We supply actuators to a large maker of model cars and hobby robots, which reopens our price every year.
We need a standard-size, metal-geared digital position servo for outdoor models.

1. Volume and cost: 200,000 a year, at a works cost of no more than US$8.00, with room to take out a little more each year.
2. Torque: 20 kg cm (1.96 N m) at stall on 7.4 V. Working torque is 0.64 N m, or 3.2 kg on a 20 mm horn, held for minutes at a time.
3. Speed: 388 degrees per second without load on 7.4 V.
4. Travel: 180 degrees, set by the usual pulse signal. Even if control fails at full torque, the output must not pass 110 degrees either way from neutral.
5. Free play at the output: 0.6 degrees at most.
6. Supply: 6 to 8.4 V, never drawing more than 3.2 A.
7. Frame: the opening is 41 x 20.5 mm, and the servo may be tipped in, lead end first. Four mounting holes, 4.5 mm, lie on 49.5 x 10 mm. There is room for 60 x 22 mm on the frame's face and 32 mm of depth behind it.
8. Output: its axis lies 10.1 mm from the middle of the hole pattern, toward the lead. Our horns need a 25-tooth spline, 5.9 mm across and 4.1 mm free, ending 17.9 mm above the frame's face, with an M3 screw 6 mm deep.
9. Mass: 75 g at most.
10. Rain and dust: IP54.
11. Lead: at least 220 mm, with a three-way plug for 0.64 mm square pins at 2.54 mm pitch.
12. Repair: the gears can be changed with a screwdriver and no soldering.

The maker should be a general small-mechanism firm with machining, presswork, plastics and electronics assembly, and with suppliers for castings, extrusions, sintered parts, gears, springs, heat treatment, coatings and catalogue parts.

The designer's answer:

**What the horn does to the inside**

The hard case is stall: 1.96 N m at the output. On a 20 mm horn that is a side pull of 1.96 / 0.02 = 98 N. The spline, shaft, bearings, last gear pair and stops must all take it.

Holding 0.64 N m is a heat problem. Cost points to a brushed motor and a potentiometer. A brushless motor with a magnetic sensor would last longer, but needs a costlier drive. The chosen motor, 17 mm across and 18 long, gives 9.8 mN m at 3 A and turns at 19,200 rpm on 7.4 V. Held at the working load it draws about 0.64 / 1.96 x 3 = 0.98 A, so its 2.2 ohm winding gives off 2.1 W.

**Four stages, folded over the motor**

Before friction, the speed allows 19,200 x 6 / 388 = 297 : 1. I take 278 : 1, which leaves 6 % for friction. A motor wound for 18,000 rpm would give just 388 degrees per second at that ratio, and miss the speed by whatever friction takes. Three equal stages would need 6.5 : 1 each. With a 10-tooth pinion at module 0.3 that means a wheel nearly 20 mm across, in a case 17.6 mm wide inside. Four stages fit: 10:48, 11:51, 12:50 and 11:33, or 278.2 : 1.

Laid out in a row, the centre distances add up to 8.7 + 9.3 + 9.3 + 11.25 = 38.6 mm, which puts the motor outside the case. So I fold the train. The first and third gears share a middle pin. The second turns on a far pin, only 0.6 mm from the motor's axis. A moulded bridge carries that pin over the motor pinion, and the second wheel is a bell that sits over the bridge. Motor and output axes are then 19.95 mm apart.

**Which teeth need which metal**

I allow 0.92 efficiency per stage. The motor, held to 3 A, gives 9.8 mN m, and 9.8 x 278.2 x 0.72 is 1.96 N m. Working back from the output, the third, second and first gears carry 0.71, 0.185 and 0.043 N m.

Root stress is roughly tooth force / (face x module), times 3.6 for tooth form and notch:

- First wheel, 0.9 mm face: 80 MPa.
- Second wheel, 1.5 mm face: 190 MPa.
- Third wheel, 1.8 mm face: 630 MPa.
- Output wheel, 5.2 mm face at module 0.5: 330 MPa.

Brass serves for the first two and needs no heat treatment. The third wheel must be case-hardened steel, as are the three compound gears' pinions. At module 0.3 the output teeth would see about 550 MPa, so the last pair goes to module 0.5.

The output gear is phosphor bronze. Drawn hard, it yields near 400 MPa and holds the root stress, but the model must still name that temper. It needs no hardening or grinding after its spline is broached. The price is on the flank, where I estimate 1,210 MPa at stall. The bronze will bed in there, which my free-play estimate leaves out. If stall tests take the play past 0.6 degrees, the wheel must be hardened steel.

In each compound gear the pinion's teeth run on as a short stub into a matching broached hole in its wheel. Teeth carry the torque, so the press is only 0.01 mm and spares the thin pinion's bore.

**Holding the output shaft**

Plain bearings in the nylon would be cheaper, but their clearance and wear would add to the free play. I use two ball bearings, 13.65 mm apart, with the wheel between them. The tooth force of 253 N gives 132 N above and 120 N below. The horn adds 134 N above or 36 N below, depending on its direction. Between the stops, the worst loads are therefore about 267 and 157 N, against static ratings of 295 and 218 N. The upper bearing is 6 x 12 x 3 for that reason; the lower is 6 x 10 x 2.5.

The shaft's weakest section is the neck under the spline, 5.1 mm outside and 3 mm inside. Stall twists it to 85 MPa and the horn bends it to 22, together 150 MPa against the bronze's 400.

**Knowing the angle, and stopping past it**

The potentiometer sits on the output axis, so it reads the output itself and not a gear upstream. An acetal coupling with crush ribs joins the two without play. D shapes inside and out allow one position only.

A 2 mm steel pin hangs from the output gear on a 6.1 mm radius. It meets two blocks on the deck at 96.6 degrees each way, inside the sensor's 220 degrees. At stall the pin presses with 1.96 / 0.00606 = 323 N. Together with the tooth force, that puts about 320 N on the lower bearing, which is past its static rating and may dent it.

**A metal middle between two mouldings**

An all-nylon case would be lighter and cheaper, but would keep the motor's heat in. The middle case is aluminium and surrounds most of the can with a 0.1 mm gap. Its shape is constant along its height, so I extrude it, saw it and machine only the ends and the cradle. A die casting would need draft in the cradle and more boring.

The covers and the gear deck are PA6-GF30, with 0.6 degrees of draft. The deck carries the motor, the sensor, the lower ends of both gear pins, the lower bearing and the stops, so one mould sets most of the centre distances. Its rim sits in the middle case and reaches 1.2 mm into the top cover, which lines up the upper seats. Three brass bushes spread the pins' loads into the nylon; the far pin's lower end sits directly in the bridge.

The mounting ears belong to the top cover, which also holds the upper bearing, so that bearing's load reaches the frame without crossing a case joint.

**Keeping water out and the lead in**

A moulded ring in each case joint is squeezed from 0.7 to 0.53 mm. An O-ring in a 7.65 mm gland seals the shaft, with 17 % squeeze, and one more lies under each screw head. The lead passes through a rubber strain relief whose neck the closed case compresses. It grips the cores by squeeze, and an inner flange holds it in the wall. How hard a pull that grip keeps off the solder is to be tested.

The board lies under the motor. Motor tabs and sensor legs are soldered straight into it, so the three cores of the lead are the only wires. A shunt and the controller limit the current to 3 A, for which the plug is rated.

**Assembly and repair**

1. The motor and sensor are screwed to the deck, which drops into the middle case.
2. The middle pin, first gear, second gear, output gear and third gear go in singly from above, greased.
3. The top cover brings its bushes, shaft ring and bearing.
4. From below come the board, the lower ring, the strain relief on its lead, and the bottom cover.
5. Four 2 x 32 screws clamp the stack, with 6.3 mm of their length in the top cover.

With those screws out, the top cover lifts, and the output gear and the three compound gears come out without soldering. The motor pinion is pressed on its shaft and is changed with the motor, and a motor alone would mean five solder joints. A plain board would also cover 2.6 mm of each 3.2 mm head of the sensor's screws. So the board has a notch below each, 3.6 mm wide and 2.5 deep. With the gears and the bottom cover off, a screwdriver with a 2.5 mm blade reaches these two screws from below and the motor's two from above. Motor, pinion, sensor, board and lead then come out downward as one soldered spare.

**Verdict on each need**

- Cost: not costed, and to be priced against US$8.00 before release, with the yearly savings. The brushed motor and potentiometer, the extruded case, the brass wheels and the moulded seats serve it.
- Stall torque: to be tested. 1.96 N m by calculation on 7.4 V, with no margin, and less once the winding is 34 K warmer and takes under 3 A. If the test falls short, it needs a stronger motor. On 6 V it falls to about 1.8 N m.
- Working torque: to be tested for heat over minutes.
- Speed: to be tested. By ratio it is 19,200 x 6 / 278.2 = 414 degrees per second before friction. The 26 to spare allow a drag of 26 / 414 x 11.2 = 0.7 mN m at the motor, where 11.2 mN m is its stall torque without the current limit. The drag is to be measured, and the plug's 3 A allows no faster winding.
- Travel: to be tested. 180 degrees are controlled, and the stops lie at 96.6 degrees each way. Whether the nylon blocks bear stall torque isn't shown: the pin meets them over 2.3 mm, and the pressure there must be worked out. Stall also loads the lower bearing past its static rating, and nothing buffers a strike at full speed. The current limit is part of the control and may fail with it. On 8.4 V the motor then gives 11.2 x 8.4 / 7.4 = 12.7 mN m, and the output 12.7 x 278.2 x 0.72, or 2.5 N m. The lower bearing would then see about 410 N at a stop, and must be replaced by one rated above that. The strike's energy is to be worked out, and the stops are to be tested at that torque too.
- Free play: to be tested. I estimate 0.46 degrees, of which 0.26 comes from the teeth.
- Current: 3 A by design, which leaves 0.2 A for the limit's tolerance; to be tested with the controller's program. Without the limit the stalled motor would draw 3.4 A on 7.4 V and 3.9 A on 8.4 V.
- Frame: met for size. The body is 40 x 20 mm, the ears are 54.4 mm long, and the depth is 27.4 mm over the screw heads. The strain relief stands 4.9 mm beyond the case, so tipping it in is to be tried.
- Output: met, at the given position, height, spline and thread.
- Mass: 62 g estimated, and nearer 67 g when the pieces are added up. Either meets 75 g.
- IP54: to be tested.
- Lead: met, more than 250 mm with the plug asked for.
- Repair: met. The output gear and the three compound gears come out singly, and the motor pinion with motor, sensor, board and lead as one soldered spare. That spare costs more than a motor alone.

The weak spots are the bronze flanks at stall, the upper bearing's 10 % margin, the lower bearing's overload at a stop and the unbuffered stops. Without the current limit, 8.4 V would put 340 N on the upper bearing and 420 MPa on the bronze roots, past what they bear: a larger bearing and a wider wheel are needed.

design.py (build123d, millimetres) builds the pieces and their assembly, and ends with product, the parts list, where each made piece names the folder of its shop programs. Its other words: bodies: what moves as one, the first standing still; joins: how the copies of a body hold; joints: a tree, each at 0 in the pose drawn; flexible: thin and springy; couples: gears, screws, belts and cables; cables: drawn only; order: each copy with the way it comes from, and how far; show: about six seconds of the product at work; stands: false if it is held, hung or bolted down; mounted: what a wall, door or bench holds; in_place: wound, tied or threaded where it sits; yearly: how many are made in a year; spec: the ratings, loads, sizes and flows of such a product; drives: what moves each axis; tools: tool points with their payload. Part 1 of 2:

FILE: design.py
"""Standard-size digital servo: 20 kg cm, 6 to 8.4 V, 180 degrees, four metal spur stages.

Case frame: X along the case, away from the lead; Y across; Z from the bottom face to the spline.
"""
import functools
import math
from collections import namedtuple

from build123d import *


# ---------------------------------------------------------------- case
CASE_L, CASE_W, CASE_R = 40, 20, 1.2
BOTTOM_H, MIDDLE_H, TOP_H = 7, 19.6, 13.8
TOP_Z = BOTTOM_H + MIDDLE_H
DRAFT = 0.6
WALL = 1.2
LEAD_IN = 0.3  # at the mouth of every seat
SCREW_X, SCREW_Y = 17.7, 7.7
SCREW_D, SCREW_L, SCREW_HEAD = 2, 32, (3.8, 1.65)
SCREW_CLEAR, SCREW_PILOT, PILOT_DEPTH = 2.2, 1.6, 7
CORNERS = [(i * SCREW_X, j * SCREW_Y) for i in (-1, 1) for j in (-1, 1)]

# ---------------------------------------------------------------- gear train, 278.2 : 1
Gear = namedtuple("Gear", "module teeth shift backlash topping", defaults=[0])  # topping: modules turned off the tips, for a wider land
PRESSURE_ANGLE = 20
MOTOR_PINION, FIRST_WHEEL = Gear(0.3, 10, 0.4, 0.02, 0.05), Gear(0.3, 48, -0.4, 0.04)
FIRST_PINION, SECOND_WHEEL = Gear(0.3, 11, 0.45, 0.02, 0.05), Gear(0.3, 51, -0.45, 0.02)
SECOND_PINION, THIRD_WHEEL = Gear(0.3, 12, 0.4, 0.012), Gear(0.3, 50, -0.4, 0.012)
THIRD_PINION, OUTPUT_WHEEL = Gear(0.5, 11, 0.44, 0.012, 0.05), Gear(0.5, 33, 0.1, 0.012)  # both shifted outward, for thick bronze teeth
OUTPUT_SPREAD = 0.25  # by which those two shifts part the last pair of axes


def centres(pinion, wheel):
    return pinion.module * (pinion.teeth + wheel.teeth) / 2


def tip_d(gear):
    return gear.module * (gear.teeth + 2 * (1 + gear.shift - gear.topping))


def root_d(gear):
    return gear.module * (gear.teeth - 2 * (1.25 - gear.shift))


OUTPUT_X = -10.1
MIDDLE_X = OUTPUT_X + centres(THIRD_PINION, OUTPUT_WHEEL) + OUTPUT_SPREAD
FAR_X = MIDDLE_X + centres(FIRST_PINION, SECOND_WHEEL)
MOTOR_X = MIDDLE_X + centres(MOTOR_PINION, FIRST_WHEEL)
TRAVEL = 90  # each way from neutral
STALL_TORQUE, HORN_ARM = 1.96, 20  # N m (20 kg cm), and the arm of the user's horn

PIN_D, MIDDLE_PIN_L, FAR_PIN_L = 2, 13.8, 9.8  # DIN 5402-3 needle rollers
# The gears' bores are too small to grind: they are reamed, and lapped to size at the bench after hardening and pressing
FIRST_BORE, SECOND_BORE, THIRD_BORE = 2.03, 2.015, 2.01  # the slower the gear, the closer it runs, for 0.46 degrees of backlash in all
BORE_MOUTH, BORE_MOUTH_ANGLE = 2.35, 60  # leads the pin into a gear
END_PLAY, PRESS, PIN_PRESS = 0.05, 0.01, 0.02
BUSH_D, BUSH_BORE, BUSH_L, BUSH_PRESS = 3.6, 2.005, 1.7, 0.04  # knurled outside
EDGE = 0.15  # broken edge of the small turned pieces
MOTOR_PINION_L = 2
FIRST_FACE, SECOND_FACE, THIRD_FACE, OUTPUT_FACE = 0.9, 1.5, 1.8, 5.2  # of the wheels
FIRST_PINION_FACE, SECOND_PINION_FACE, THIRD_PINION_FACE = 2.05, 2.7, 5.5
SECOND_HOLLOW, SECOND_BELL, SECOND_HUB = (7.5, 4.25), (9.1, 5.05), (6, 6.55)  # across, and high from the underside
FIRST_STUB, SECOND_STUB, THIRD_STUB = 3.6, 3.8, 5.8  # each pinion's teeth run on into its wheel, turned down to a spline
STUB_MOUTH_ANGLE = 120  # leads a stub into its wheel
THRUST_COLLAR = 0.1  # by which a stub stands out of its wheel, as a thrust face
FIRST_STUB_L = FIRST_FACE + THRUST_COLLAR
SECOND_STUB_L = SECOND_HUB[1] - SECOND_HOLLOW[1] + THRUST_COLLAR
THIRD_STUB_L = THIRD_FACE + THRUST_COLLAR + END_PLAY

# ---------------------------------------------------------------- levels above the bottom face
DECK_Z, DECK_T = 22.6, 2.4
LOWER_BUSH_Z, UPPER_BUSH_Z, MOTOR_PINION_Z = 23.5, 35.9, 24.6
WHEEL_GAP, PIN_FLOAT, SHAFT_FLOAT = 0.3, 0.2, 0.15  # along the axes, between the moulded deck and cover
FIRST_Z = LOWER_BUSH_Z + BUSH_L + END_PLAY + THRUST_COLLAR
SECOND_Z = FIRST_Z + FIRST_FACE + WHEEL_GAP
THIRD_Z = FIRST_Z + FIRST_FACE + FIRST_PINION_FACE + END_PLAY
OUTPUT_Z = THIRD_Z - END_PLAY
PIN_TOP_Z = UPPER_BUSH_Z + BUSH_L - PIN_FLOAT
POT_Z, BOARD_Z = 21, 3.3

# ---------------------------------------------------------------- output gear and what it carries, heights from the wheel's underside
SHAFT_TOP_Z = 44.5
OUTPUT_H = SHAFT_TOP_Z - OUTPUT_Z
SPLINE_D, SPLINE_TEETH, SPLINE_L, SPLINE_CHAMFER = 5.9, 25, 4.1, 0.5  # standard 25-tooth servo spline
SPLINE_ROOT, SPLINE_ANGLE = 5.2, 82
SPLINE_NECK, SPLINE_NECK_D = 0.5, 5.1  # inside the cover's lip: the broach's chips break off there
HORN_THREAD, HORN_DEPTH, HORN_DRILL, HORN_DRILL_DEPTH, HORN_SINK = 3, 6, 2.5, 7.6, 3.5  # M3 horn screw, depths
UPPER_BEARING, LOWER_BEARING = (6, 12, 3), (6, 10, 2.5)  # MR126 and MR106: bore, outside, width
BEARING_PRESS, JOURNAL_D = 0.05, 5.996  # the outer rings are pressed into the nylon, the shaft slides into the inner rings
LOWER_BEARING_Z = DECK_Z + DECK_T - LOWER_BEARING[2]
COLLAR_D, LOWER_JOURNAL_L = 6.7, 2.4
COLLAR_LOW, COLLAR_HIGH = DECK_Z + DECK_T - OUTPUT_Z, UPPER_BUSH_Z - SHAFT_FLOAT - OUTPUT_Z
HUB_END = COLLAR_LOW - LOWER_JOURNAL_L
KEY, KEY_DEPTH = (4, 3.5), 2.4  # D-shaped socket, so that the sensor goes in one way only: diameter, over the flat
KEY_PILOT, KEY_CHIP_ROOM = 3, 0.8
COUPLING_H, COUPLING_PLAY, COUPLING_PRESS = 2.1, 0.15, 0.06  # play on the shaft, press in the socket
CRUSH_R, CRUSH = 0.25, 0.05  # ribs that flatten on the shaft, so that the sensor has no backlash
COUPLING_Z = OUTPUT_Z + HUB_END + KEY_DEPTH - COUPLING_H
STOP_R, STOP_PIN_L = 6.1, 8

# ---------------------------------------------------------------- top cover, heights from its rim
EAR_L, EAR_W, EAR_T, EAR_R = 54.4, 18.2, 3.3, 2
HOLE_PITCH, HOLE_D, HOLE_SLOT = (49.5, 10), 4.5, 2.7  # standard servo mounting pattern
RIB_W, RIB = 1.3, [(19, 5.2), (21.8, 5.1), (26.2, 3.5)]  # (x, height)
RIB_R, RIB_KNEE_R, EAR_EDGE_R = 0.4, 3, 0.3
SHOULDER = [(-20, 8.7), (-13.8, 11.9), (3, 11.1), (20, 9.1)]  # start, knee, and the arc to the far end
PAD_W, PAD_H, PAD_LEAN = 17.6, 12.6, 5
PAD = [(-19.4, 8.6), (-19.1, 9.6), (-13.7, PAD_H), (16.1, PAD_H), (18.5, 8.6)]
KNEE_R, CREST_R, NOSE_R, PAD_EDGE_R, BLEND = 2.5, 1, 0.5, 0.4, 0.3
BOSS_D, BOSS_LEAN, BOSS_FOOT, BOSS_BLEND = 12, 33, 9.4, 0.5
GROOVE_X, GROOVE_W, GROOVE_BOW, GROOVE_DEPTH, GROOVE_R = 3.8, 1, 2.3, 0.15, 0.6
LABEL_X, LABEL, LABEL_DEPTH = 10, (10.6, 15.8, 0.5), 0.2
DIMPLE_X, DIMPLE_D, DIMPLE_DEPTH, DIMPLE_NUB = 7.7, 2.8, 0.3, 1.1
CEILING = [(-19.5, 7.4), (-13.5, 10.7), (3, 10), (19.5, 7.9)]
VAULT = [(-17.6, 8), (-17.6, 9.3), (-13.4, 11.4), (15.3, 11.4), (17.4, 8)]  # under the pad
VAULT_W, GEAR_ROOM, POST_D = 15.2, 0.2, 3.8
SHAFT_HOLE, SEAL_SEAT = 6.2, (7.65, 1.1)  # the gland, across and deep, squeezes the ring by 17 %
SHAFT_CORD, HEAD_CORD = 1, 0.5  # O-rings on the shaft and under the screw heads
BUSH_BOSS_D, WEB_W = 6, 1
BEARING_WEB_PITCH, OUTPUT_ROOM_H = 4, 7.4

# ---------------------------------------------------------------- middle case
CRADLE_D, CRADLE_CORE, CHANNEL_L, HORN_R = 17.2, 16.7, 3, 0.5  # the cradle as bored and as extruded
NEST, NEST_R = (37.7, 17.7), 1.3  # takes the deck above and the bottom cover's lip below
LIP_DEPTH = 1.2
REBATE, REBATE_R, REBATE_DEPTH = (39.3, 19.3), 1.3, 0.53  # takes a case ring at each end
CASE_RING, CASE_CORD = (38.5, 18.5, 1.2), 0.7  # centre line and section

# ---------------------------------------------------------------- gear deck, heights from its underside
DECK, DECK_RIM_T, DECK_RIM_H, DECK_RIM_GAP = (37.6, 17.6), 1, 5.2, 5
DECK_CORNER, DECK_CORNER_PLAY = 4, 0.1
BEARING_BOSS_D, RING_RELIEF = 12.4, (8.6, 0.2)  # under the lower bearing; the relief clears its turning ring
BRIDGE_D, BRIDGE_ROOF = 6.8, 4.2  # carries the far pin over the motor pinion
POT_BOSS_D, POT_PILOT = 3.6, 1.4
MOTOR_SCREW_SEAT = (3.6, 0.4)
STOP_BLOCK = (1.7, 6.5, 4)  # face from the output axis, length, inner end
STOP_FOOT_R, STOP_ROOM_D = 0.4, 10.8  # under the pin's end, and round the lower bearing's way in

# ---------------------------------------------------------------- bottom cover
FLOOR_T, BOTTOM_WALL, LIP_H, BOTTOM_EDGE = 1.3, 2, 1, 0.4  # walls and lip
STEP_L, STEP_H, STEP_R = 4.6, 0.9, 1.9  # stepped-back corners, on which the screw heads bear
HEAD_RING_SEAT = (3.2, 0.4)
SCREW_PAD_D, SCREW_TUBE_D = 6.6, 4.2
LEDGE_X, LEDGE, LEDGE_GAP = (-7, 3), (1, 2), 0.2  # back the board against shocks, and never bend it
LIP_GAPS = (10.5, 6.6)  # the lip opens for the motor, at the sides and at the end

# ---------------------------------------------------------------- strain relief, lead, plug and tie
LEAD_Z, CORE_D = 5.3, 1.3
CORE_BEND = 4  # radius of the cores' arch over the board
RELIEF_FLANGE, RELIEF_NOSE = (6.6, 4.4), (5.4, 3)  # wide, high
RELIEF_NECK, RELIEF_NOTCH = (6, 3.8), (5.6, 3.4)  # the closed case squeezes the neck
NOTCH_LEAN = 3  # of the notch's sides, along which the mould's halves shut; the notch has its width at the lead's height
RELIEF_BORE, RELIEF_WEB = 1.15, 0.6  # grips and seals each core
RELIEF_SEAM = (0.08, 0.2)  # the mould's parting line: proud, wide
RELIEF_STATIONS = (-1, 0, 1.7, 2.9, 6.2)  # along it: inner flange, neck, outer flange, nose, tip
RELIEF_INNER = (7.4, 3.8)
RELIEF_X, RELIEF_FLANGE_R, RELIEF_NOSE_R = WALL - CASE_L / 2 + 2 * END_PLAY, 0.5, 0.5
PLUG_L, PLUG_W, PLUG_T, PLUG_PITCH = 14, 7.9, 2.5, 2.54  # JR-type servo plug, 2.54 pitch, for 0.64 square pins
PLUG_GRIP, PLUG_CHAMFER, PLUG_PIN = (5, 2.9), 0.4, 0.64
PLUG_WAYS = [k * PLUG_PITCH for k in (1, 0, -1)]
PLUG_CONTACT, PLUG_FRONT = (1.6, 1.7), 1
PLUG_MOUTH, PLUG_FUNNEL = 1, 0.3
PLUG_WINDOW, PLUG_LATCH = (5, 1, 1.9), (3.6, 0.45, 1.1)
TIE_W, TIE_T, TIE_HEAD, TIE_TAIL = 1.9, 0.8, (3.4, 2.9, 3.6), 0.8
TIE_PAWL = (2.2, 1, 0.6)  # the window behind the pawl: wide, deep, across
COIL = Location((-37, -11.5, 25), (-52, -10, -84))  # middle plane of the coiled lead, origin in the tie
COIL_LEAN, COIL_FREE = 0.12, 8  # the flat lead leans over where it is this far from the tie
PLUG_PLACE = COIL * Location((11.2, -8.9, -4.5), (0, 0, -38)) * Rot(0, 9, 0) * Rot(4, 0, 0)
TIE_PLACE = COIL * Location((0, 0.4, 0), (0, 0, -9))
COIL_PATH = [  # the middle core, from the strain relief round both loops to the plug
    (-19.4, 8.3, -3.4), (-16.7, 6.3, -2.3), (-12.5, 4.6, -1.2), (-6, 1.9, 0), (0, 0.4, 0), (5, -1.3, 0), (10, -4, 0),
    (15, -6.7, 0), (20, -8.4, 0), (23.5, -8.4, 0), (25, -6.5, 0), (23.7, -4.5, 0), (20, -3.3, 0), (14.5, -1.9, 0),
    (7, 0.2, 0), (0, 1.7, 0), (-4, 2.8, 0), (-8.5, 5.5, 0), (-13.5, 8.9, 0), (-17.5, 11.6, 0), (-21.4, 12.6, 0),
    (-23.9, 11, 0), (-24.6, 8, 0), (-23.7, 5.2, 0), (-21.3, 3.5, 0), (-17, 2.4, 0), (-11.5, 1.5, 0), (-6, 0.4, 0),
    (0, -0.9, 0), (5, -3.1, 0), (10.3, -6.6, 0), (15, -9.4, 0), (19.7, -12, 0), (23, -12.6, 0), (25.8, -10.9, 0),
    (26.7, -7.7, 0), (25.8, -4.2, 0), (23.4, -1.9, 0), (20, -0.7, 0), (14.5, 0.1, 0), (7, 1.6, 0), (0, 3, 0),
    (-3.7, 4.2, 0), (-7.7, 7, 0), (-12.4, 10.6, 0), (-17, 13.6, 0), (-21.6, 14.5, 0), (-25, 12.6, 0), (-26.7, 9.2, 0),
    (-25.9, 5.3, 0), (-23.2, 2.6, 0), (-19, 1.1, 0), (-13, -0.1, 0), (-6.5, -1.1, 0), (0, -2.2, 0), (3.5, -3.8, -0.6), (7.5, -6.3, -2.8)]

# ---------------------------------------------------------------- motor, potentiometer, board
MOTOR_D, MOTOR_L, MOTOR_BOSS = 17, 18, (4.5, 1)
MOTOR_SHAFT, MOTOR_KNURL, MOTOR_KNURL_RIDGES = 1.5, (1.56, 1.4), 12  # the knurl over its ridges and in its grooves
MOTOR_EDGE, MOTOR_REAR_BOSS, UNIT_PLAY = 0.6, 0.5, 0.02
MOTOR_SCREW_Y, MOTOR_SCREW, MOTOR_SCREW_HEAD, MOTOR_THREAD_L = 5.5, (1.6, 4), (3.2, 1.3), 2.6
MOTOR_TAB_Y, MOTOR_TAB = 5.5, (1.2, 0.3, 2.4)
POT_D, POT_H, POT_PLATE, POT_BUSH = 9, 5, 0.5, (4, 1.2)
POT_SHAFT, POT_FLAT = 2, 1.5
POT_SCREW_Y, POT_SCREW, POT_SCREW_HEAD = 6.7, (1.7, 4), (3.2, 1.4)
POT_LEGS, POT_LEG, POT_LEG_TIP = [(k * 2.5, -4.2) for k in (-1, 0, 1)], (1.4, 0.4), (0.6, 0.4, 1.8)  # the board bears on their shoulders
POT_LUG = (7.2, 2.6, 2)  # from which the legs stand
BOARD_X, BOARD_W, BOARD_T, BOARD_NOTCH = (-17.4, 15), 15.4, 0.8, (2.5, 2.8)
DRIVER_NOTCH = (3.6, 2.5)  # wide, deep: lets a screwdriver through to each of the potentiometer's screws
LEAD_PADS, LEAD_HOLE = [(-7.6, k * 2) for k in (1, 0, -1)], 0.8  # ground, supply, signal
POT_PADS, POT_HOLE = [(OUTPUT_X + x, y) for x, y in POT_LEGS], 0.9
TAB_PADS, TAB_HOLE = [(MOTOR_X, k * MOTOR_TAB_Y) for k in (1, -1)], 1.4

UP = (Align.CENTER, Align.CENTER, Align.MIN)
DOWN = (Align.CENTER, Align.CENTER, Align.MAX)
ALONG = (Align.MIN, Align.CENTER, Align.CENTER)
FLIP = Rot(180, 0, 0)


def level(z):
    return Plane.XY.offset(z)


def both_sides(x, y):
    return [(x, y), (x, -y)]


def seat(d, depth, way=-1, lead_in=LEAD_IN):
    """A bore with its lead-in, from z = 0 down, or up if way is 1."""
    with BuildPart() as bore:
        with BuildSketch(Plane.XZ):
            Polygon(*[(r, way * z) for r, z in [(0, 0), (d / 2 + lead_in, 0), (d / 2, lead_in), (d / 2, depth), (0, depth)]][::way], align=None)
        revolve(axis=Axis.Z)
    return bore.part


def gear_outline(gear, tight=0):
    """Involute teeth, the first one on +X; for a hole that is pressed on them, teeth and root circle are smaller by `tight`."""
    module, teeth, shift, backlash, _ = gear
    angle, pitch_r = math.radians(PRESSURE_ANGLE), module * teeth / 2
    base_r, tip_r, root_r = pitch_r * math.cos(angle), tip_d(gear) / 2, (root_d(gear) - tight) / 2
    foot_r = max(base_r, root_r)
    thickness = module * (math.pi / 2 + 2 * shift * math.tan(angle)) - backlash - tight

    def flank(radius, side, tooth):
        roll = math.acos(base_r / max(radius, base_r))
        half = thickness / (2 * pitch_r) + (math.tan(angle) - angle) - (math.tan(roll) - roll)
        return Vector(radius, 0).rotate(Axis.Z, 360 * tooth / teeth + side * math.degrees(half))

    arcs = 2 if root_r < base_r else 1  # a flank that starts on the base circle bends sharply there
    radii, edges = [foot_r + (tip_r - foot_r) * (k / (2 * arcs)) ** arcs for k in range(2 * arcs + 1)], []
    for tooth in range(teeth):
        for side in (-1, 1):
            edges += [Edge.make_three_point_arc(*(flank(r, side, tooth) for r in radii[2 * k:2 * k + 3])) for k in range(arcs)]
            if root_r < foot_r:
                edges.append(Edge.make_line(flank(root_r, side, tooth), flank(foot_r, side, tooth)))
        crest, gap = (Vector(r, 0).rotate(Axis.Z, 360 * (tooth + k) / teeth) for r, k in ((tip_r, 0), (root_r, 0.5)))
        edges.append(Edge.make_three_point_arc(flank(tip_r, -1, tooth), crest, flank(tip_r, 1, tooth)))
        edges.append(Edge.make_three_point_arc(flank(root_r, 1, tooth), gap, flank(root_r, -1, tooth + 1)))
    return Face(Wire(edges))


# ================================================================ case
@functools.cache
def top_cover_skin():
    """The outside of the top cover, before it is hollowed."""
    start, knee, crown, end = SHOULDER
    with BuildPart() as pad:
        foot = PAD[0][1]
        flare = (PAD_H - foot) * math.tan(math.radians(PAD_LEAN))
        with BuildSketch(Plane.XZ) as side:
            Polygon(*PAD[::-1], align=None)
            fillet(side.vertices().group_by(Axis.Y)[-1].sort_by(Axis.X)[0], KNEE_R)
            fillet(side.vertices().group_by(Axis.Y)[-1].sort_by(Axis.X)[-1], CREST_R)
            fillet(side.vertices().sort_by(Axis.X)[1], NOSE_R)
        extrude(amount=CASE_W / 2, both=True)
        with BuildSketch(Plane.YZ):
            Polygon((PAD_W / 2 + flare, foot), (PAD_W / 2, PAD_H), (-PAD_W / 2, PAD_H), (-PAD_W / 2 - flare, foot), align=None)
        extrude(amount=CASE_L / 2, both=True, mode=Mode.INTERSECT)
        fillet([e for e in pad.edges() if abs(e.center().Y) > 1 and e.center().Z > foot + 0.01], PAD_EDGE_R)
    with BuildPart() as boss:
        with Locations((OUTPUT_X, 0, BOSS_FOOT)):
            Cone(BOSS_D / 2 + (TOP_H - BOSS_FOOT) * math.tan(math.radians(BOSS_LEAN)), BOSS_D / 2, TOP_H - BOSS_FOOT, align=UP)
        fillet(boss.edges().sort_by(Axis.Z)[-1], BLEND)
    with BuildPart() as rib:
        with BuildSketch(Plane.XZ) as side:
            Polygon((RIB[0][0], 0), (RIB[-1][0], 0), *RIB[::-1], align=None)
            fillet(side.vertices().sort_by(Axis.X)[2], RIB_KNEE_R)
            fillet(side.vertices().group_by(Axis.X)[-1].sort_by(Axis.Y)[-1], 2 * RIB_R)
        extrude(amount=RIB_W / 2, both=True)
        fillet([e for e in rib.edges() if abs(e.center().Y) > RIB_R and e.center().X > RIB[0][0] + 1 and e.center().Z > 1], RIB_R)
    with BuildPart() as ears:  # mounting ears with their ribs
        with BuildSketch():
            RectangleRounded(EAR_L, EAR_W, EAR_R)
        extrude(amount=EAR_T, taper=DRAFT)
        fillet(ears.edges().group_by(Axis.Z)[-1], EAR_EDGE_R)
        with PolarLocations(0, 2):
            add(rib.part)
        with BuildSketch():
            with GridLocations(*HOLE_PITCH, 2, 2):
                Circle(HOLE_D / 2)
            with GridLocations(HOLE_PITCH[0] + HOLE_D, HOLE_PITCH[1], 2, 2):
                Rectangle(HOLE_D, HOLE_SLOT)
        extrude(amount=EAR_T, taper=-DRAFT, mode=Mode.SUBTRACT)
    with BuildPart() as skin:
        with BuildSketch():
            RectangleRounded(CASE_L, CASE_W, CASE_R)
        extrude(amount=TOP_H, taper=DRAFT)
        with BuildSketch(Plane.XZ) as side:
            with BuildLine():
                Polyline(end, (end[0], 0), (start[0], 0), start, knee)
                ThreePointArc(knee, crown, end)
            make_face()
            fillet(side.vertices().sort_by(Axis.Y)[-1], KNEE_R)
        extrude(amount=CASE_W, both=True, mode=Mode.INTERSECT)
        fillet([e for e in skin.edges() if e.bounding_box().min.Z > 1], BLEND)
        add(pad.part)
        fillet(skin.edges(Select.NEW), BLEND)
        add(boss.part)
        fillet(skin.edges(Select.NEW), BOSS_BLEND)
        add(ears.part)
        # groove across the pad, label recess and its dimple
        with BuildSketch(level(PAD_H)) as groove:
            with Locations((GROOVE_X, 0)):
                Rectangle(GROOVE_W, CASE_W, align=(Align.MAX, Align.CENTER))
                Circle(GROOVE_BOW + GROOVE_W)
                Circle(GROOVE_BOW, mode=Mode.SUBTRACT)
                Rectangle(CASE_W, CASE_W, align=(Align.MIN, Align.CENTER), mode=Mode.SUBTRACT)
            fillet(groove.vertices().filter_by(lambda v: 1 < abs(v.Y) < CASE_W / 4), GROOVE_R)
        extrude(amount=-GROOVE_DEPTH, mode=Mode.SUBTRACT)
        with BuildSketch(level(PAD_H)):
            with Locations((LABEL_X, 0)):
                RectangleRounded(*LABEL)
        extrude(amount=-LABEL_DEPTH, mode=Mode.SUBTRACT)
        with Locations((DIMPLE_X, 0, PAD_H - LABEL_DEPTH - DIMPLE_DEPTH)):
            Cone(DIMPLE_D / 2 - DIMPLE_DEPTH, DIMPLE_D / 2, DIMPLE_DEPTH, align=UP, mode=Mode.SUBTRACT)
            Cone(DIMPLE_NUB / 2, DIMPLE_NUB / 4, DIMPLE_DEPTH / 2, align=UP)
    return skin.part


@functools.cache
def top_cover_room():
    """The gear room, with the seats and pilot holes that the mould's core forms."""
    seat_z, roof_z = UPPER_BUSH_Z - TOP_Z, VAULT[2][1]
    with BuildPart() as room:
        with BuildSketch():
            Rectangle(CASE_L - 2 * WALL, CASE_W - 2 * WALL)
        extrude(amount=roof_z, taper=DRAFT)
        with BuildSketch(Plane.XZ):
            Polygon((CEILING[0][0], 0), (CEILING[-1][0], 0), *CEILING[::-1], align=None)
        extrude(amount=CASE_W, both=True, mode=Mode.INTERSECT)
        with BuildSketch(Plane.XZ):
            Polygon(*VAULT[::-1], align=None)
        extrude(amount=VAULT_W / 2, both=True)
        with BuildSketch():  # screw posts in the corners
            with GridLocations(2 * SCREW_X + POST_D / 2, 2 * SCREW_Y + POST_D / 2, 2, 2):
                RectangleRounded(1.5 * POST_D, 1.5 * POST_D, POST_D / 2)
        extrude(amount=roof_z, taper=-DRAFT, mode=Mode.SUBTRACT)
        with BuildSketch():  # the walls give way to the output gear
            with Locations((OUTPUT_X, 0)):
                Circle(tip_d(OUTPUT_WHEEL) / 2 + GEAR_ROOM + END_PLAY)
        extrude(amount=OUTPUT_ROOM_H, taper=DRAFT)
        with BuildSketch(level(seat_z)):  # bearing boss, webbed to the walls
            with Locations((OUTPUT_X, 0)):
                Circle(UPPER_BEARING[1] / 2 + WALL)
                with GridLocations(BEARING_WEB_PITCH, 0, 2, 1):
                    Rectangle(WEB_W, CASE_W)
        extrude(amount=roof_z - seat_z, mode=Mode.SUBTRACT)
        with BuildSketch(level(seat_z + THRUST_COLLAR)):  # bush bosses, webbed to each other and to the walls
            with Locations((MIDDLE_X, 0), (FAR_X, 0)):
                Circle(BUSH_BOSS_D / 2)
                Rectangle(WEB_W, CASE_W)
            with Locations((OUTPUT_X, 0)):
                Rectangle(FAR_X - OUTPUT_X, WEB_W, align=(Align.MIN, Align.CENTER))
        extrude(amount=roof_z - seat_z, mode=Mode.SUBTRACT)
        with Locations((OUTPUT_X, 0, seat_z)):
            add(seat(UPPER_BEARING[1] - BEARING_PRESS, UPPER_BEARING[2], 1))
            Cylinder(SHAFT_HOLE / 2, TOP_H - seat_z, align=UP)
        with Locations((OUTPUT_X, 0, seat_z + UPPER_BEARING[2])):  # the shaft ring's gland, which the bearing closes
            add(seat(*SEAL_SEAT, 1))
        with Locations([(x, 0, seat_z + THRUST_COLLAR) for x in (MIDDLE_X, FAR_X)]):
            add(seat(BUSH_D - BUSH_PRESS, BUSH_L - THRUST_COLLAR, 1))
        with Locations(CORNERS):
            add(seat(SCREW_PILOT, PILOT_DEPTH, 1))
    return room.part


def make_top_cover():
    with BuildPart() as cover:
        add(top_cover_skin())
        add(top_cover_room(), mode=Mode.SUBTRACT)
    return cover.part


def middle_section():
    """The extrusion: a room for board and sensor, a round motor cradle, and four open screw channels."""
    inside_l, inside_w = CASE_L - 2 * WALL, CASE_W - 2 * WALL
    channel_w = inside_l - 2 * SCREW_X
    with BuildSketch() as room:
        with Locations((-inside_l / 2, 0)):
            Rectangle(inside_l / 2 + MOTOR_X, inside_w, align=(Align.MIN, Align.CENTER))
        with Locations((MOTOR_X, 0)):
            Circle(CRADLE_D / 2 + WALL, mode=Mode.SUBTRACT)
        with Locations(both_sides(-SCREW_X + (channel_w + WALL) / 2, inside_w / 2)):
            Rectangle(WALL, 2 * CHANNEL_L, mode=Mode.SUBTRACT)
        fillet(room.vertices().group_by(Axis.X)[0], WALL)
        fillet(room.vertices().filter_by(lambda v: v.X > -SCREW_X + WALL / 2), HORN_R)
    with BuildSketch() as cradle:
        with Locations((MOTOR_X, 0)):
            Circle(CRADLE_CORE / 2)
        with Locations((SCREW_X, 0)):
            SlotCenterToCenter(2 * SCREW_Y, channel_w, rotation=90)
        fillet(cradle.vertices().filter_by(lambda v: v.X > MOTOR_X and 1 < abs(v.Y) < SCREW_Y - 1), HORN_R)
    with BuildSketch() as section:
        RectangleRounded(CASE_L, CASE_W, CASE_R)
        add([room.sketch, cradle.sketch], mode=Mode.SUBTRACT)
    return section.sketch


def make_middle_case():
    with BuildPart() as case:
        extrude(middle_section(), MIDDLE_H)
        with Locations((MOTOR_X, 0)):
            Hole(CRADLE_D / 2)
        for z, nest_depth, way in ((0, LIP_DEPTH, 1), (MIDDLE_H, TOP_Z - DECK_Z, -1)):
            with BuildSketch(level(z)):
                RectangleRounded(*NEST, NEST_R)
            extrude(amount=way * nest_depth, mode=Mode.SUBTRACT)
            with BuildSketch(level(z)):
                RectangleRounded(*REBATE, REBATE_R)
            extrude(amount=way * REBATE_DEPTH, mode=Mode.SUBTRACT)
    return case.part


@functools.cache
def bottom_cover_skin():
    """The outside of the bottom cover, before it is hollowed."""
    with BuildPart() as skin:
        with BuildSketch(level(BOTTOM_H)):
            RectangleRounded(CASE_L, CASE_W, CASE_R)
        extrude(amount=-BOTTOM_H, taper=DRAFT)
        with BuildSketch():
            with GridLocations(CASE_L, CASE_W, 2, 2):
                RectangleRounded(2 * STEP_L, 2 * STEP_L, STEP_R)
        extrude(amount=STEP_H, mode=Mode.SUBTRACT)
        sides = skin.faces().filter_by(lambda face: face.bounding_box().size.Z > STEP_H + 1)
        fillet([e for face in (*sides, skin.faces().sort_by(Axis.Z)[0]) for e in face.edges() if e.center().Z < STEP_H + 0.01], BOTTOM_EDGE)
        with Locations(CORNERS):
            Cylinder(HEAD_RING_SEAT[0] / 2, STEP_H + HEAD_RING_SEAT[1], align=UP, mode=Mode.SUBTRACT)
    return skin.part


def relief_notch():
    """Section of the notch for the strain relief's neck, open to the rim."""
    wide, deep = RELIEF_NOTCH
    with BuildSketch(Plane.YZ) as section:
        with Locations((0, LEAD_Z)):
            Trapezoid(wide + deep * math.tan(math.radians(NOTCH_LEAN)), deep, 90 - NOTCH_LEAN, rotation=180)
    return section.sketch


def make_bottom_cover():
    top = BOTTOM_H + LIP_H
    with BuildPart() as room:
        with BuildSketch(level(top)):
            Rectangle(CASE_L - 2 * BOTTOM_WALL, CASE_W - 2 * BOTTOM_WALL)
            with GridLocations(2 * SCREW_X + SCREW_TUBE_D / 2, 2 * SCREW_Y + SCREW_TUBE_D / 2, 2, 2):
                RectangleRounded(1.5 * SCREW_TUBE_D, 1.5 * SCREW_TUBE_D, SCREW_TUBE_D / 2, mode=Mode.SUBTRACT)
        extrude(amount=FLOOR_T - top, taper=DRAFT)
        with Locations([(x, y, FLOOR_T) for x, y in CORNERS]):
            Cylinder(SCREW_PAD_D / 2, STEP_H, align=UP, mode=Mode.SUBTRACT)
        with Locations([(x, j * (CASE_W / 2 - BOTTOM_WALL), FLOOR_T) for x in LEDGE_X for j in (-1, 1)]):
            Box(*LEDGE, BOARD_Z - LEDGE_GAP - FLOOR_T, align=UP, mode=Mode.SUBTRACT)
        with BuildSketch(level(DECK_Z - MOTOR_L - 2 * GEAR_ROOM)):  # the walls give way to the motor
            with Locations((MOTOR_X, 0)):
                Circle(MOTOR_D / 2 + 2 * GEAR_ROOM)
        extrude(amount=BOTTOM_H / 2, taper=-DRAFT)
        fillet(room.edges().group_by(Axis.Z)[0], BLEND)
    with BuildPart() as cover:
        add(bottom_cover_skin())
        with BuildSketch(level(BOTTOM_H)):  # locating lip, open round the screws
            Rectangle(*DECK)
            with GridLocations(*DECK, 2, 2):
                Rectangle(2 * DECK_CORNER, 2 * DECK_CORNER, mode=Mode.SUBTRACT)
            with Locations((MOTOR_X, 0)):
                Rectangle(LIP_GAPS[0], CASE_W, mode=Mode.SUBTRACT)
                Rectangle(CASE_W, LIP_GAPS[1], mode=Mode.SUBTRACT)
            with Locations((-CASE_L / 2, 0)):
                Rectangle(4 * BOTTOM_WALL, RELIEF_INNER[0] + GEAR_ROOM, mode=Mode.SUBTRACT)
        extrude(amount=LIP_H)
        add(room.part, mode=Mode.SUBTRACT)
        with Locations(CORNERS):
            Cylinder(SCREW_CLEAR / 2, top, align=UP, mode=Mode.SUBTRACT)
        # notch for the strain relief's neck, and a pocket for its inner flange
        extrude(relief_notch(), CASE_L / 2, dir=(-1, 0, 0), mode=Mode.SUBTRACT)
        with BuildSketch(level(LEAD_Z - RELIEF_NOTCH[1] / 2)):
            with Locations((WALL - CASE_L / 2, 0)):
                Rectangle(BOTTOM_WALL, RELIEF_INNER[0] + GEAR_ROOM, align=(Align.MIN, Align.CENTER))
        extrude(amount=RELIEF_NOTCH[1] + LIP_H, taper=-DRAFT, mode=Mode.SUBTRACT)
    return cover.part


def make_case_ring():
    with BuildPart() as part:  # moulded to the rebate's shape, so that it stays outside the screws
        with BuildSketch(mode=Mode.PRIVATE) as course:
            RectangleRounded(*CASE_RING)
        with BuildSketch(Plane.XZ):
            with Locations((CASE_RING[0] / 2, 0)):
                Circle(CASE_CORD / 2)
        sweep(path=course.wire())
    return part.part


def motor_pilot():
    """Opens downward: a snug seat for the motor's boss, and above it the pinion's room."""
    pilot = MOTOR_BOSS[0] + UNIT_PLAY
    with BuildPart() as room:
        with Locations((MOTOR_X, 0)):
            add(seat(pilot, MOTOR_BOSS[1] + GEAR_ROOM, 1))
        with Locations((MOTOR_X, 0, MOTOR_BOSS[1] + GEAR_ROOM)):
            Cone(pilot / 2, tip_d(MOTOR_PINION) / 2 + LEAD_IN, BRIDGE_ROOF - MOTOR_BOSS[1] - GEAR_ROOM, align=UP)
    return room.part


def bearing_pocket():
    """Opens upward: the lower bearing lies in the plane of the deck, so that its load tilts nothing."""
    with BuildPart() as pocket:
        with Locations((OUTPUT_X, 0, DECK_T)):
            add(seat(LOWER_BEARING[1] - BEARING_PRESS, LOWER_BEARING[2]))
            Cylinder(RING_RELIEF[0] / 2, LOWER_BEARING[2] + RING_RELIEF[1], align=DOWN)
    return pocket.part


def make_gear_deck():
    """Carries motor, potentiometer, both gear pins, the lower bearing and the stops."""
    clamp_h, pot_h = TOP_Z - DECK_Z, DECK_Z - POT_Z
    bridge_h = SECOND_Z + SECOND_HOLLOW[1] - THRUST_COLLAR - END_PLAY - DECK_Z
    bush_h = LOWER_BUSH_Z + BUSH_L - THRUST_COLLAR - DECK_Z
    stop_face, stop_l, stop_end = STOP_BLOCK
    stop_x = OUTPUT_X + stop_face
    with BuildPart() as deck:
        with BuildSketch():
            RectangleRounded(*DECK, NEST_R)
        extrude(amount=DECK_RIM_H, taper=DRAFT)
        chamfer(deck.edges().group_by(Axis.Z)[-1], LEAD_IN)  # leads the top cover on
        with BuildSketch(level(DECK_T)):
            Rectangle(DECK[0] - 2 * DECK_RIM_T, DECK[1] - 2 * DECK_RIM_T)
            with GridLocations(*DECK, 2, 2):
                RectangleRounded(2 * DECK_CORNER, 2 * DECK_CORNER, DECK_CORNER / 2, mode=Mode.SUBTRACT)
            with Locations((stop_x + stop_l / 2, 0)):  # the two blocks that the stop pin meets, as yet one wall
                Rectangle(stop_l, DECK[1], mode=Mode.SUBTRACT)
        extrude(amount=DECK_RIM_H - DECK_T, mode=Mode.SUBTRACT)
        fillet(deck.edges().sort_by_distance((stop_x, 0, DECK_T))[0], STOP_FOOT_R)
        with BuildSketch(level(DECK_T)):  # the blocks fill the room between the lower bearing and the first wheel
            with Locations((OUTPUT_X, 0)):
                Circle(STOP_ROOM_D / 2)
                Rectangle(MIDDLE_X - OUTPUT_X, 2 * stop_end, align=(Align.MIN, Align.CENTER))
            with Locations((MIDDLE_X, 0)):
                Circle(tip_d(FIRST_WHEEL) / 2 + GEAR_ROOM)
        extrude(amount=DECK_RIM_H - DECK_T, mode=Mode.SUBTRACT)
        with BuildSketch(level(clamp_h)):  # the top cover's posts clamp these corners
            with GridLocations(*DECK, 2, 2):
                Rectangle(2 * (DECK_CORNER + DECK_CORNER_PLAY), 2 * (DECK_CORNER + DECK_CORNER_PLAY))
        extrude(amount=DECK_RIM_H, mode=Mode.SUBTRACT)
        with BuildSketch(level(SECOND_Z - WHEEL_GAP - DECK_Z)):  # rim and corners give way to the second wheel
            with Locations((FAR_X, 0)):
                Circle(tip_d(SECOND_WHEEL) / 2 + GEAR_ROOM)
                Rectangle(CASE_W, DECK_RIM_GAP)
        extrude(amount=DECK_RIM_H, mode=Mode.SUBTRACT)
        with BuildSketch():  # the case screws pass through open notches
            with GridLocations(2 * SCREW_X + SCREW_CLEAR, 2 * SCREW_Y + SCREW_CLEAR, 2, 2):
                RectangleRounded(2 * SCREW_CLEAR, 2 * SCREW_CLEAR, SCREW_CLEAR / 2)
        extrude(amount=clamp_h, taper=-DRAFT, mode=Mode.SUBTRACT)
        # bridge for the far pin, cut back for the first wheel
        with BuildSketch(level(DECK_T)):
            with Locations((FAR_X, 0)):
                Circle(BRIDGE_D / 2)
            with Locations((MIDDLE_X, 0)):
                Circle(tip_d(FIRST_WHEEL) / 2 + EDGE, mode=Mode.SUBTRACT)
        extrude(amount=bridge_h - DECK_T, taper=DRAFT)
        with Locations((FAR_X, 0, bridge_h)):
            add(seat(PIN_D - PIN_PRESS, DECK_Z + bridge_h - PIN_TOP_Z + FAR_PIN_L), mode=Mode.SUBTRACT)
        add(motor_pilot(), mode=Mode.SUBTRACT)
        with Locations([(x, y, DECK_T) for x, y in both_sides(MOTOR_X, MOTOR_SCREW_Y)]):
            CounterBoreHole(MOTOR_SCREW[0] / 2 + GEAR_ROOM / 2, MOTOR_SCREW_SEAT[0] / 2, MOTOR_SCREW_SEAT[1], DECK_T)
        # seat of the middle bush
        with Locations((MIDDLE_X, 0, 0)):
            Cylinder(BUSH_BOSS_D / 2, bush_h, align=UP)
        with Locations((MIDDLE_X, 0, bush_h)):
            add(seat(BUSH_D - BUSH_PRESS, BUSH_L - THRUST_COLLAR), mode=Mode.SUBTRACT)
        # the bearing pocket's floor, which is the potentiometer's seat as well
        with BuildSketch():
            with Locations((OUTPUT_X, 0)):
                Circle(BEARING_BOSS_D / 2)
                SlotCenterToCenter(2 * POT_SCREW_Y, POT_BOSS_D, rotation=90)
        extrude(amount=-pot_h)
        add(bearing_pocket(), mode=Mode.SUBTRACT)
        with Locations((OUTPUT_X, 0, -pot_h)):
            add(seat(POT_BUSH[0] + UNIT_PLAY, pot_h, 1), mode=Mode.SUBTRACT)
            with Locations(both_sides(0, POT_SCREW_Y)):
                add(seat(POT_PILOT, pot_h + DECK_T, 1), mode=Mode.SUBTRACT)
    return deck.part


# ================================================================ gears
def flatted(d, across):
    """A round with one flat toward +X."""
    with BuildSketch() as section:
        Circle(d / 2)
        with Locations((across - d / 2, 0)):
            Rectangle(d, d, align=(Align.MIN, Align.CENTER), mode=Mode.SUBTRACT)
    return section.sketch


def make_output_gear():
    spline_z, groove = OUTPUT_H - SPLINE_L, (SPLINE_D - SPLINE_ROOT) / 2 + END_PLAY
    with BuildPart() as spline:
        with Locations((0, 0, spline_z)):
            Cylinder(SPLINE_D / 2, SPLINE_L, align=UP)
        chamfer(spline.edges().group_by(Axis.Z)[-1], SPLINE_CHAMFER)
        with BuildSketch(level(spline_z)):
            with PolarLocations(SPLINE_ROOT / 2, SPLINE_TEETH):
                Polygon((0, 0), *both_sides(groove, -groove * math.tan(math.radians(SPLINE_ANGLE / 2))), align=None)
        extrude(amount=SPLINE_L, mode=Mode.SUBTRACT)
    with BuildPart() as gear:
        with BuildSketch(Plane.XZ):  # lower journal, collar, upper journal and neck
            Polygon((0, HUB_END), (JOURNAL_D / 2 - LEAD_IN, HUB_END), (JOURNAL_D / 2, HUB_END + LEAD_IN), (JOURNAL_D / 2, COLLAR_LOW),
                    (COLLAR_D / 2, COLLAR_LOW), (COLLAR_D / 2, COLLAR_HIGH), (JOURNAL_D / 2, COLLAR_HIGH),
                    (JOURNAL_D / 2, spline_z - SPLINE_NECK - EDGE), (SPLINE_D / 2, spline_z - SPLINE_NECK),
                    (SPLINE_NECK_D / 2, spline_z - SPLINE_NECK), (SPLINE_NECK_D / 2, spline_z), (0, spline_z), align=None)
        revolve(axis=Axis.Z)
        extrude(gear_outline(OUTPUT_WHEEL), OUTPUT_FACE, dir=(0, 0, 1))
        add(spline.part)
        with Locations((0, 0, OUTPUT_H)):  # horn screw
            Cylinder(HORN_THREAD / 2, HORN_DEPTH, align=DOWN, mode=Mode.SUBTRACT)
            Cylinder(HORN_DRILL / 2, HORN_DRILL_DEPTH, align=DOWN, mode=Mode.SUBTRACT)
            Cone(HORN_DRILL / 2, HORN_SINK / 2, (HORN_SINK - HORN_DRILL) / 2, align=DOWN, mode=Mode.SUBTRACT)
        # the coupling's socket, its flat opposite the stop pin
        with Locations((0, 0, HUB_END)):
            add(seat(KEY_PILOT, KEY_DEPTH + KEY_CHIP_ROOM, 1, (KEY[0] - KEY_PILOT) / 2 + LEAD_IN), mode=Mode.SUBTRACT)
        with BuildSketch(level(HUB_END)):
            add(flatted(*KEY))
        extrude(amount=KEY_DEPTH, mode=Mode.SUBTRACT)
        with Locations((-STOP_R, 0, OUTPUT_FACE)):
            add(seat(PIN_D - PIN_PRESS, OUTPUT_FACE), mode=Mode.SUBTRACT)
    return gear.part


def pinion(gear, face, stub_d, stub_l, bore):
    """Full teeth from z = 0 down, and above them the stub that is pressed into the wheel."""
    free_r = tip_d(gear) / 2 - LEAD_IN
    with BuildPart() as part:
        with BuildSketch(Plane.XZ):  # the blank; the chamfer at its free end leads the teeth into mesh
            Polygon((0, -face), (free_r, -face), (free_r + face, 0), (stub_d / 2, 0), (stub_d / 2, stub_l - EDGE), (stub_d / 2 - EDGE, stub_l), (0, stub_l), align=None)
        revolve(axis=Axis.Z)
        extrude(level(-face) * gear_outline(gear), face + stub_l, dir=(0, 0, 1), mode=Mode.INTERSECT)
        with Locations(Pos(0, 0, stub_l), Pos(0, 0, -face) * FLIP):
            CounterSinkHole(bore / 2, BORE_MOUTH / 2, counter_sink_angle=BORE_MOUTH_ANGLE)
    return part.part


def make_first_pinion():
    return pinion(FIRST_PINION, FIRST_PINION_FACE, FIRST_STUB, FIRST_STUB_L, FIRST_BORE)


def make_second_pinion():
    return pinion(SECOND_PINION, SECOND_PINION_FACE, SECOND_STUB, SECOND_STUB_L, SECOND_BORE)


def make_third_pinion():
    return pinion(THIRD_PINION, THIRD_PINION_FACE, THIRD_STUB, THIRD_STUB_L, THIRD_BORE)


def stub_seat(gear, stub_d):
    """The broached hole that takes a pinion's stub. The teeth carry the torque, so the press is light and spares the pinion's bore."""
    with BuildSketch() as section:
        Circle((stub_d - PRESS) / 2)
        add(gear_outline(gear, PRESS), mode=Mode.INTERSECT)
    return section.sketch


def stub_hole(gear, stub_d, depth):
    """That hole from z = 0 down, with a lead-in that also clears the corner at the stub's foot."""
    mouth_r = stub_d / 2 + EDGE
    with BuildPart() as hole:
        extrude(stub_seat(gear, stub_d), depth, dir=(0, 0, -1))
        Cone(PIN_D / 2, mouth_r, (mouth_r - PIN_D / 2) / math.tan(math.radians(STUB_MOUTH_ANGLE / 2)), align=DOWN)
    return hole.part


def plain_wheel(gear, face, pinion_gear, stub_d):
    with BuildPart() as wheel:
        extrude(gear_outline(gear), face, dir=(0, 0, 1))
        with Locations((0, 0, face)):
            add(stub_hole(pinion_gear, stub_d, face), mode=Mode.SUBTRACT)
    return wheel.part


def make_first_wheel():
    return plain_wheel(FIRST_WHEEL, FIRST_FACE, FIRST_PINION, FIRST_STUB)


def make_third_wheel():
    return plain_wheel(THIRD_WHEEL, THIRD_FACE, THIRD_PINION, THIRD_STUB)


def make_second_wheel():
    with BuildPart() as wheel:  # a bell that sits over the deck's bridge
        extrude(gear_outline(SECOND_WHEEL), SECOND_FACE, dir=(0, 0, 1))
        for across, height in (SECOND_BELL, SECOND_HUB):
            Cylinder(across / 2, height, align=UP)
            chamfer(wheel.edges().group_by(Axis.Z)[-1], LEAD_IN)
        Cylinder(SECOND_HOLLOW[0] / 2, SECOND_HOLLOW[1], align=UP, mode=Mode.SUBTRACT)
        with Locations((0, 0, SECOND_HUB[1])):
            add(stub_hole(SECOND_PINION, SECOND_STUB, SECOND_STUB_L), mode=Mode.SUBTRACT)
    return wheel.part


def make_motor_pinion():
    free_r = tip_d(MOTOR_PINION) / 2 - LEAD_IN
    with BuildPart() as part:
        Cone(free_r + MOTOR_PINION_L, free_r, MOTOR_PINION_L, align=UP)  # the chamfer that leads the first wheel into mesh
        extrude(gear_outline(MOTOR_PINION), MOTOR_PINION_L, dir=(0, 0, 1), mode=Mode.INTERSECT)
        with Locations(FLIP):
            CounterSinkHole(MOTOR_SHAFT / 2, MOTOR_SHAFT / 2 + EDGE, counter_sink_angle=BORE_MOUTH_ANGLE)
    return part.part


def make_pin_bush():
    with BuildPart() as bush:
        Cylinder(BUSH_D / 2, BUSH_L, align=UP)
        chamfer(bush.edges().filter_by(GeomType.CIRCLE), EDGE)
        with Locations((0, 0, BUSH_L)):
            CounterSinkHole(BUSH_BORE / 2, BUSH_BORE / 2 + LEAD_IN, counter_sink_angle=90)
    return bush.part


def coupling_mouth():
    """Leads the potentiometer's shaft in."""
    with BuildPart() as mouth:
        Cone((POT_SHAFT + COUPLING_PLAY) / 2 + LEAD_IN, POT_FLAT - POT_SHAFT / 2 - 2 * CRUSH, POT_SHAFT - POT_FLAT + LEAD_IN, align=UP)
    return mouth.part


def make_sensor_coupling():
    """D-shaped outside and inside."""
    key_d, key_across = (size + COUPLING_PRESS for size in KEY)
    with BuildPart() as coupling:
        with BuildSketch():
            add(flatted(key_d, key_across))
        extrude(amount=COUPLING_H)
        chamfer(coupling.edges().group_by(Axis.Z)[-1], LEAD_IN)
        with BuildSketch():
            add(flatted(POT_SHAFT + COUPLING_PLAY, POT_FLAT + COUPLING_PLAY))
            with PolarLocations(POT_SHAFT / 2 - CRUSH + CRUSH_R, 2, start_angle=135, angular_range=180):
                Circle(CRUSH_R, mode=Mode.SUBTRACT)
            with Locations(both_sides(POT_FLAT - POT_SHAFT / 2 - CRUSH + CRUSH_R, POT_SHAFT / 4)):
                Circle(CRUSH_R, mode=Mode.SUBTRACT)
        extrude(amount=COUPLING_H, mode=Mode.SUBTRACT)
        add(coupling_mouth(), mode=Mode.SUBTRACT)
    return coupling.part

def relief_passage():
    with BuildPart() as passage:
        with BuildSketch(Plane.YZ.offset(RELIEF_STATIONS[0])):
            Rectangle(2 * CORE_D, RELIEF_WEB)
            with GridLocations(CORE_D, 0, 3, 1):
                Circle(RELIEF_BORE / 2)
        extrude(amount=RELIEF_STATIONS[-1] - RELIEF_STATIONS[0])
    return passage.part


def make_strain_relief():
    """The lead runs along X; the neck begins at the origin."""
    inner, neck, flange, nose, tip = RELIEF_STATIONS
    foot = [size - 2.5 * BLEND for size in RELIEF_FLANGE]
    with BuildPart() as relief:
        for size, corner, start, end in ((RELIEF_INNER, BLEND, inner, neck), (RELIEF_NECK, GEAR_ROOM, neck, flange), (RELIEF_FLANGE, RELIEF_FLANGE_R, flange, nose)):
            with BuildSketch(Plane.YZ.offset(start)):
                RectangleRounded(*size, corner)
            extrude(amount=end - start)
        fillet(relief.edges().group_by(Axis.X)[-1], BLEND)
        for size, station in ((foot, nose), (RELIEF_NOSE, tip)):
            with BuildSketch(Plane.YZ.offset(station)):
                RectangleRounded(*size, RELIEF_NOSE_R)
        loft()
        fillet(relief.edges().group_by(Axis.X)[-1], BLEND)
        proud, wide = RELIEF_SEAM
        with BuildSketch():
            half = [(flange, RELIEF_FLANGE[0] / 2), (nose - BLEND, RELIEF_FLANGE[0] / 2), (nose, foot[0] / 2), (tip - BLEND, RELIEF_NOSE[0] / 2)]
            Polygon(*[(x, -y - proud) for x, y in half], *[(x, y + proud) for x, y in half[::-1]], align=None)
        extrude(amount=wide / 2, both=True)
        add(relief_passage(), mode=Mode.SUBTRACT)
    return relief.part


def board_outline():
    """Corners of the board, notched for the screw tubes at the lead's end and below the potentiometer's screws."""
    (near, far), side, (deep, wide) = BOARD_X, BOARD_W / 2, BOARD_NOTCH
    right, left, inner = OUTPUT_X + DRIVER_NOTCH[0] / 2, OUTPUT_X - DRIVER_NOTCH[0] / 2, side - DRIVER_NOTCH[1]
    half = [(far, side), (right, side), (right, inner), (left, inner), (left, side), (near + deep, side), (near + deep, side - wide + 1), (near + deep - 1, side - wide), (near, side - wide)]
    return half + [(x, -y) for x, y in half[::-1]]


def make_control_board():
    with BuildPart() as board:
        with BuildSketch():
            Polygon(*board_outline(), align=None)
            for pads, hole in ((LEAD_PADS, LEAD_HOLE), (POT_PADS, POT_HOLE), (TAB_PADS, TAB_HOLE)):
                with Locations(pads):
                    Circle(hole / 2, mode=Mode.SUBTRACT)
        extrude(amount=BOARD_T)
    return board.part


# ================================================================ bought parts
def make_motor_can():
    with BuildPart() as can:  # front face on z = 0
        Cylinder(MOTOR_D / 2, MOTOR_L, align=DOWN)
        fillet(can.edges().group_by(Axis.Z)[-1], MOTOR_EDGE)
        Cylinder(MOTOR_BOSS[0] / 2, MOTOR_BOSS[1], align=UP)
        Hole(MOTOR_SHAFT / 2 + UNIT_PLAY, MOTOR_L / 2)
        with Locations(both_sides(0, MOTOR_SCREW_Y)):
            Cylinder(MOTOR_SCREW[0] / 2, MOTOR_THREAD_L, align=DOWN, mode=Mode.SUBTRACT)
        with Locations((0, 0, -MOTOR_L)):
            Cylinder(MOTOR_BOSS[0] / 2, MOTOR_REAR_BOSS, align=DOWN)
            with Locations(both_sides(0, MOTOR_TAB_Y)):
                Box(*MOTOR_TAB, align=DOWN)
    return can.part


def make_motor_shaft():
    knurl_z = MOTOR_PINION_Z - DECK_Z
    with BuildPart() as shaft:
        with BuildSketch(level(-MOTOR_L / 2 + END_PLAY)):
            Circle(MOTOR_SHAFT / 2)
        extrude(amount=MOTOR_L / 2 - END_PLAY + knurl_z)
        with BuildSketch(level(knurl_z)):
            Circle(MOTOR_KNURL[0] / 2)
            with PolarLocations(MOTOR_KNURL[1] / 2, MOTOR_KNURL_RIDGES):
                Polygon((0, 0), *both_sides(EDGE, -EDGE), align=None, mode=Mode.SUBTRACT)
        extrude(amount=MOTOR_PINION_L)
    return shaft.part


def make_potentiometer_body():
    leg_l = POT_Z - POT_H - BOARD_Z - BOARD_T
    with BuildPart() as body:  # its eared plate seats on z = 0
        Cylinder(POT_D / 2, POT_H, align=DOWN)
        with BuildSketch():
            SlotCenterToCenter(2 * POT_SCREW_Y, POT_BOSS_D, rotation=90)
            with Locations(both_sides(0, POT_SCREW_Y)):
                Circle(POT_SCREW[0] / 2 + GEAR_ROOM / 2, mode=Mode.SUBTRACT)
        extrude(amount=-POT_PLATE)
        Cylinder(POT_BUSH[0] / 2, POT_BUSH[1], align=UP)
        Hole(POT_SHAFT / 2 + UNIT_PLAY, POT_H / 2)
        with Locations((0, POT_LEGS[0][1] - POT_LEG[1], -POT_H)):
            Box(*POT_LUG, align=(Align.CENTER, Align.MIN, Align.MIN))
        with Locations([(x, y, -POT_H) for x, y in POT_LEGS]):
            Box(*POT_LEG, leg_l, align=DOWN)
            with Locations((0, 0, -leg_l)):
                Box(*POT_LEG_TIP, align=DOWN)
    return body.part


def make_potentiometer_shaft():
    flat_z = COUPLING_Z - LEAD_IN - POT_Z
    with BuildPart() as shaft:
        with BuildSketch(level(-POT_H / 2 + END_PLAY)):
            Circle(POT_SHAFT / 2)
        extrude(amount=flat_z + POT_H / 2 - END_PLAY)
        with BuildSketch(level(flat_z)):
            add(flatted(POT_SHAFT, POT_FLAT))
        extrude(amount=LEAD_IN + COUPLING_H)
        chamfer(shaft.edges().group_by(Axis.Z)[-1], EDGE)
    return shaft.part


def ring(bore, outside, width):
    with BuildPart() as part:
        Cylinder(outside / 2, width, align=UP)
        Hole(bore / 2)
        chamfer(part.edges().filter_by(GeomType.CIRCLE), EDGE)
    return part.part


def ring_wall(bearing):
    return (bearing[1] - bearing[0]) / 8


def inner_ring(bearing):
    return ring(bearing[0], bearing[0] + 2 * ring_wall(bearing), bearing[2])


def outer_ring(bearing):
    (bore, outside, width), wall = bearing, ring_wall(bearing)
    with BuildPart() as part:
        add(ring(outside - 2 * wall, outside, width))
        with Locations((0, 0, BLEND)):
            add(ring(bore + 2 * wall + END_PLAY, outside - wall, width - 2 * BLEND))
    return part.part


def dowel(length):
    with BuildPart() as pin:
        Cylinder(PIN_D / 2, length, align=UP)
        chamfer(pin.edges().filter_by(GeomType.CIRCLE), EDGE)
    return pin.part


def pan_screw(d, length, head, point):
    """Cross-recessed pan head on z = 0, the shank toward -z."""
    head_d, head_h = head
    with BuildPart() as screw:
        with BuildSketch(Plane.XZ):
            with BuildLine():
                Polyline((0, head_h), (0, -length), (d / 2 - point / 2, -length), (d / 2, point - length), (d / 2, 0), (head_d / 2, 0), (head_d / 2, head_h / 2))
                RadiusArc((head_d / 2, head_h / 2), (head_d / 4, head_h), -head_d / 3)
                Line((head_d / 4, head_h), (0, head_h))
            make_face()
        revolve(axis=Axis.Z)
        with BuildSketch(level(head_h)):
            Rectangle(head_d / 2, d / 4)
            Rectangle(d / 4, head_d / 2)
        extrude(amount=-head_h / 2, mode=Mode.SUBTRACT)
    return screw.part


def o_ring(bore, cord):
    with BuildPart() as part:
        Torus((bore + cord) / 2, cord / 2)
    return part.part


def make_plug_housing():
    """The lead enters at x = 0; the three ways lie side by side along Z."""
    with BuildPart() as housing:
        Box(PLUG_L, PLUG_T, PLUG_W, align=ALONG)
        chamfer(housing.edges().filter_by(Axis.X).group_by(Axis.Y)[0], PLUG_CHAMFER)  # the polarising chamfers
        Box(*PLUG_GRIP, PLUG_W, align=ALONG)
        with Locations([(0, 0, z) for z in PLUG_WAYS]):
            Box(PLUG_L - PLUG_FRONT, *PLUG_CONTACT, align=ALONG, mode=Mode.SUBTRACT)
            Box(PLUG_L, PLUG_MOUTH, PLUG_MOUTH, align=ALONG, mode=Mode.SUBTRACT)
            with Locations((PLUG_GRIP[0], PLUG_T / 2, 0)):  # a window, and in it the latch that holds the contact
                Box(*PLUG_WINDOW, align=ALONG, mode=Mode.SUBTRACT)
            with Locations((PLUG_GRIP[0], (PLUG_T - PLUG_LATCH[1]) / 2, 0)):
                Box(*PLUG_LATCH, align=ALONG)
        with BuildSketch(Plane.YZ.offset(PLUG_L)):  # funnels that lead the pins in
            with GridLocations(0, PLUG_PITCH, 1, 3):
                Rectangle(PLUG_MOUTH + 2 * PLUG_FUNNEL, PLUG_MOUTH + 2 * PLUG_FUNNEL)
        extrude(amount=-1.5 * PLUG_FUNNEL, taper=45, mode=Mode.SUBTRACT)
    return housing.part


def make_plug_contact():
    with BuildPart() as contact:  # crimp barrel and socket
        with Locations((PLUG_FRONT, 0, 0)):
            Box(PLUG_L - 2 * PLUG_FRONT, *PLUG_CONTACT, align=ALONG)
        with Locations((PLUG_L / 2, 0, 0)):
            Box(PLUG_L / 2, PLUG_PIN, PLUG_PIN, align=ALONG, mode=Mode.SUBTRACT)
    return contact.part
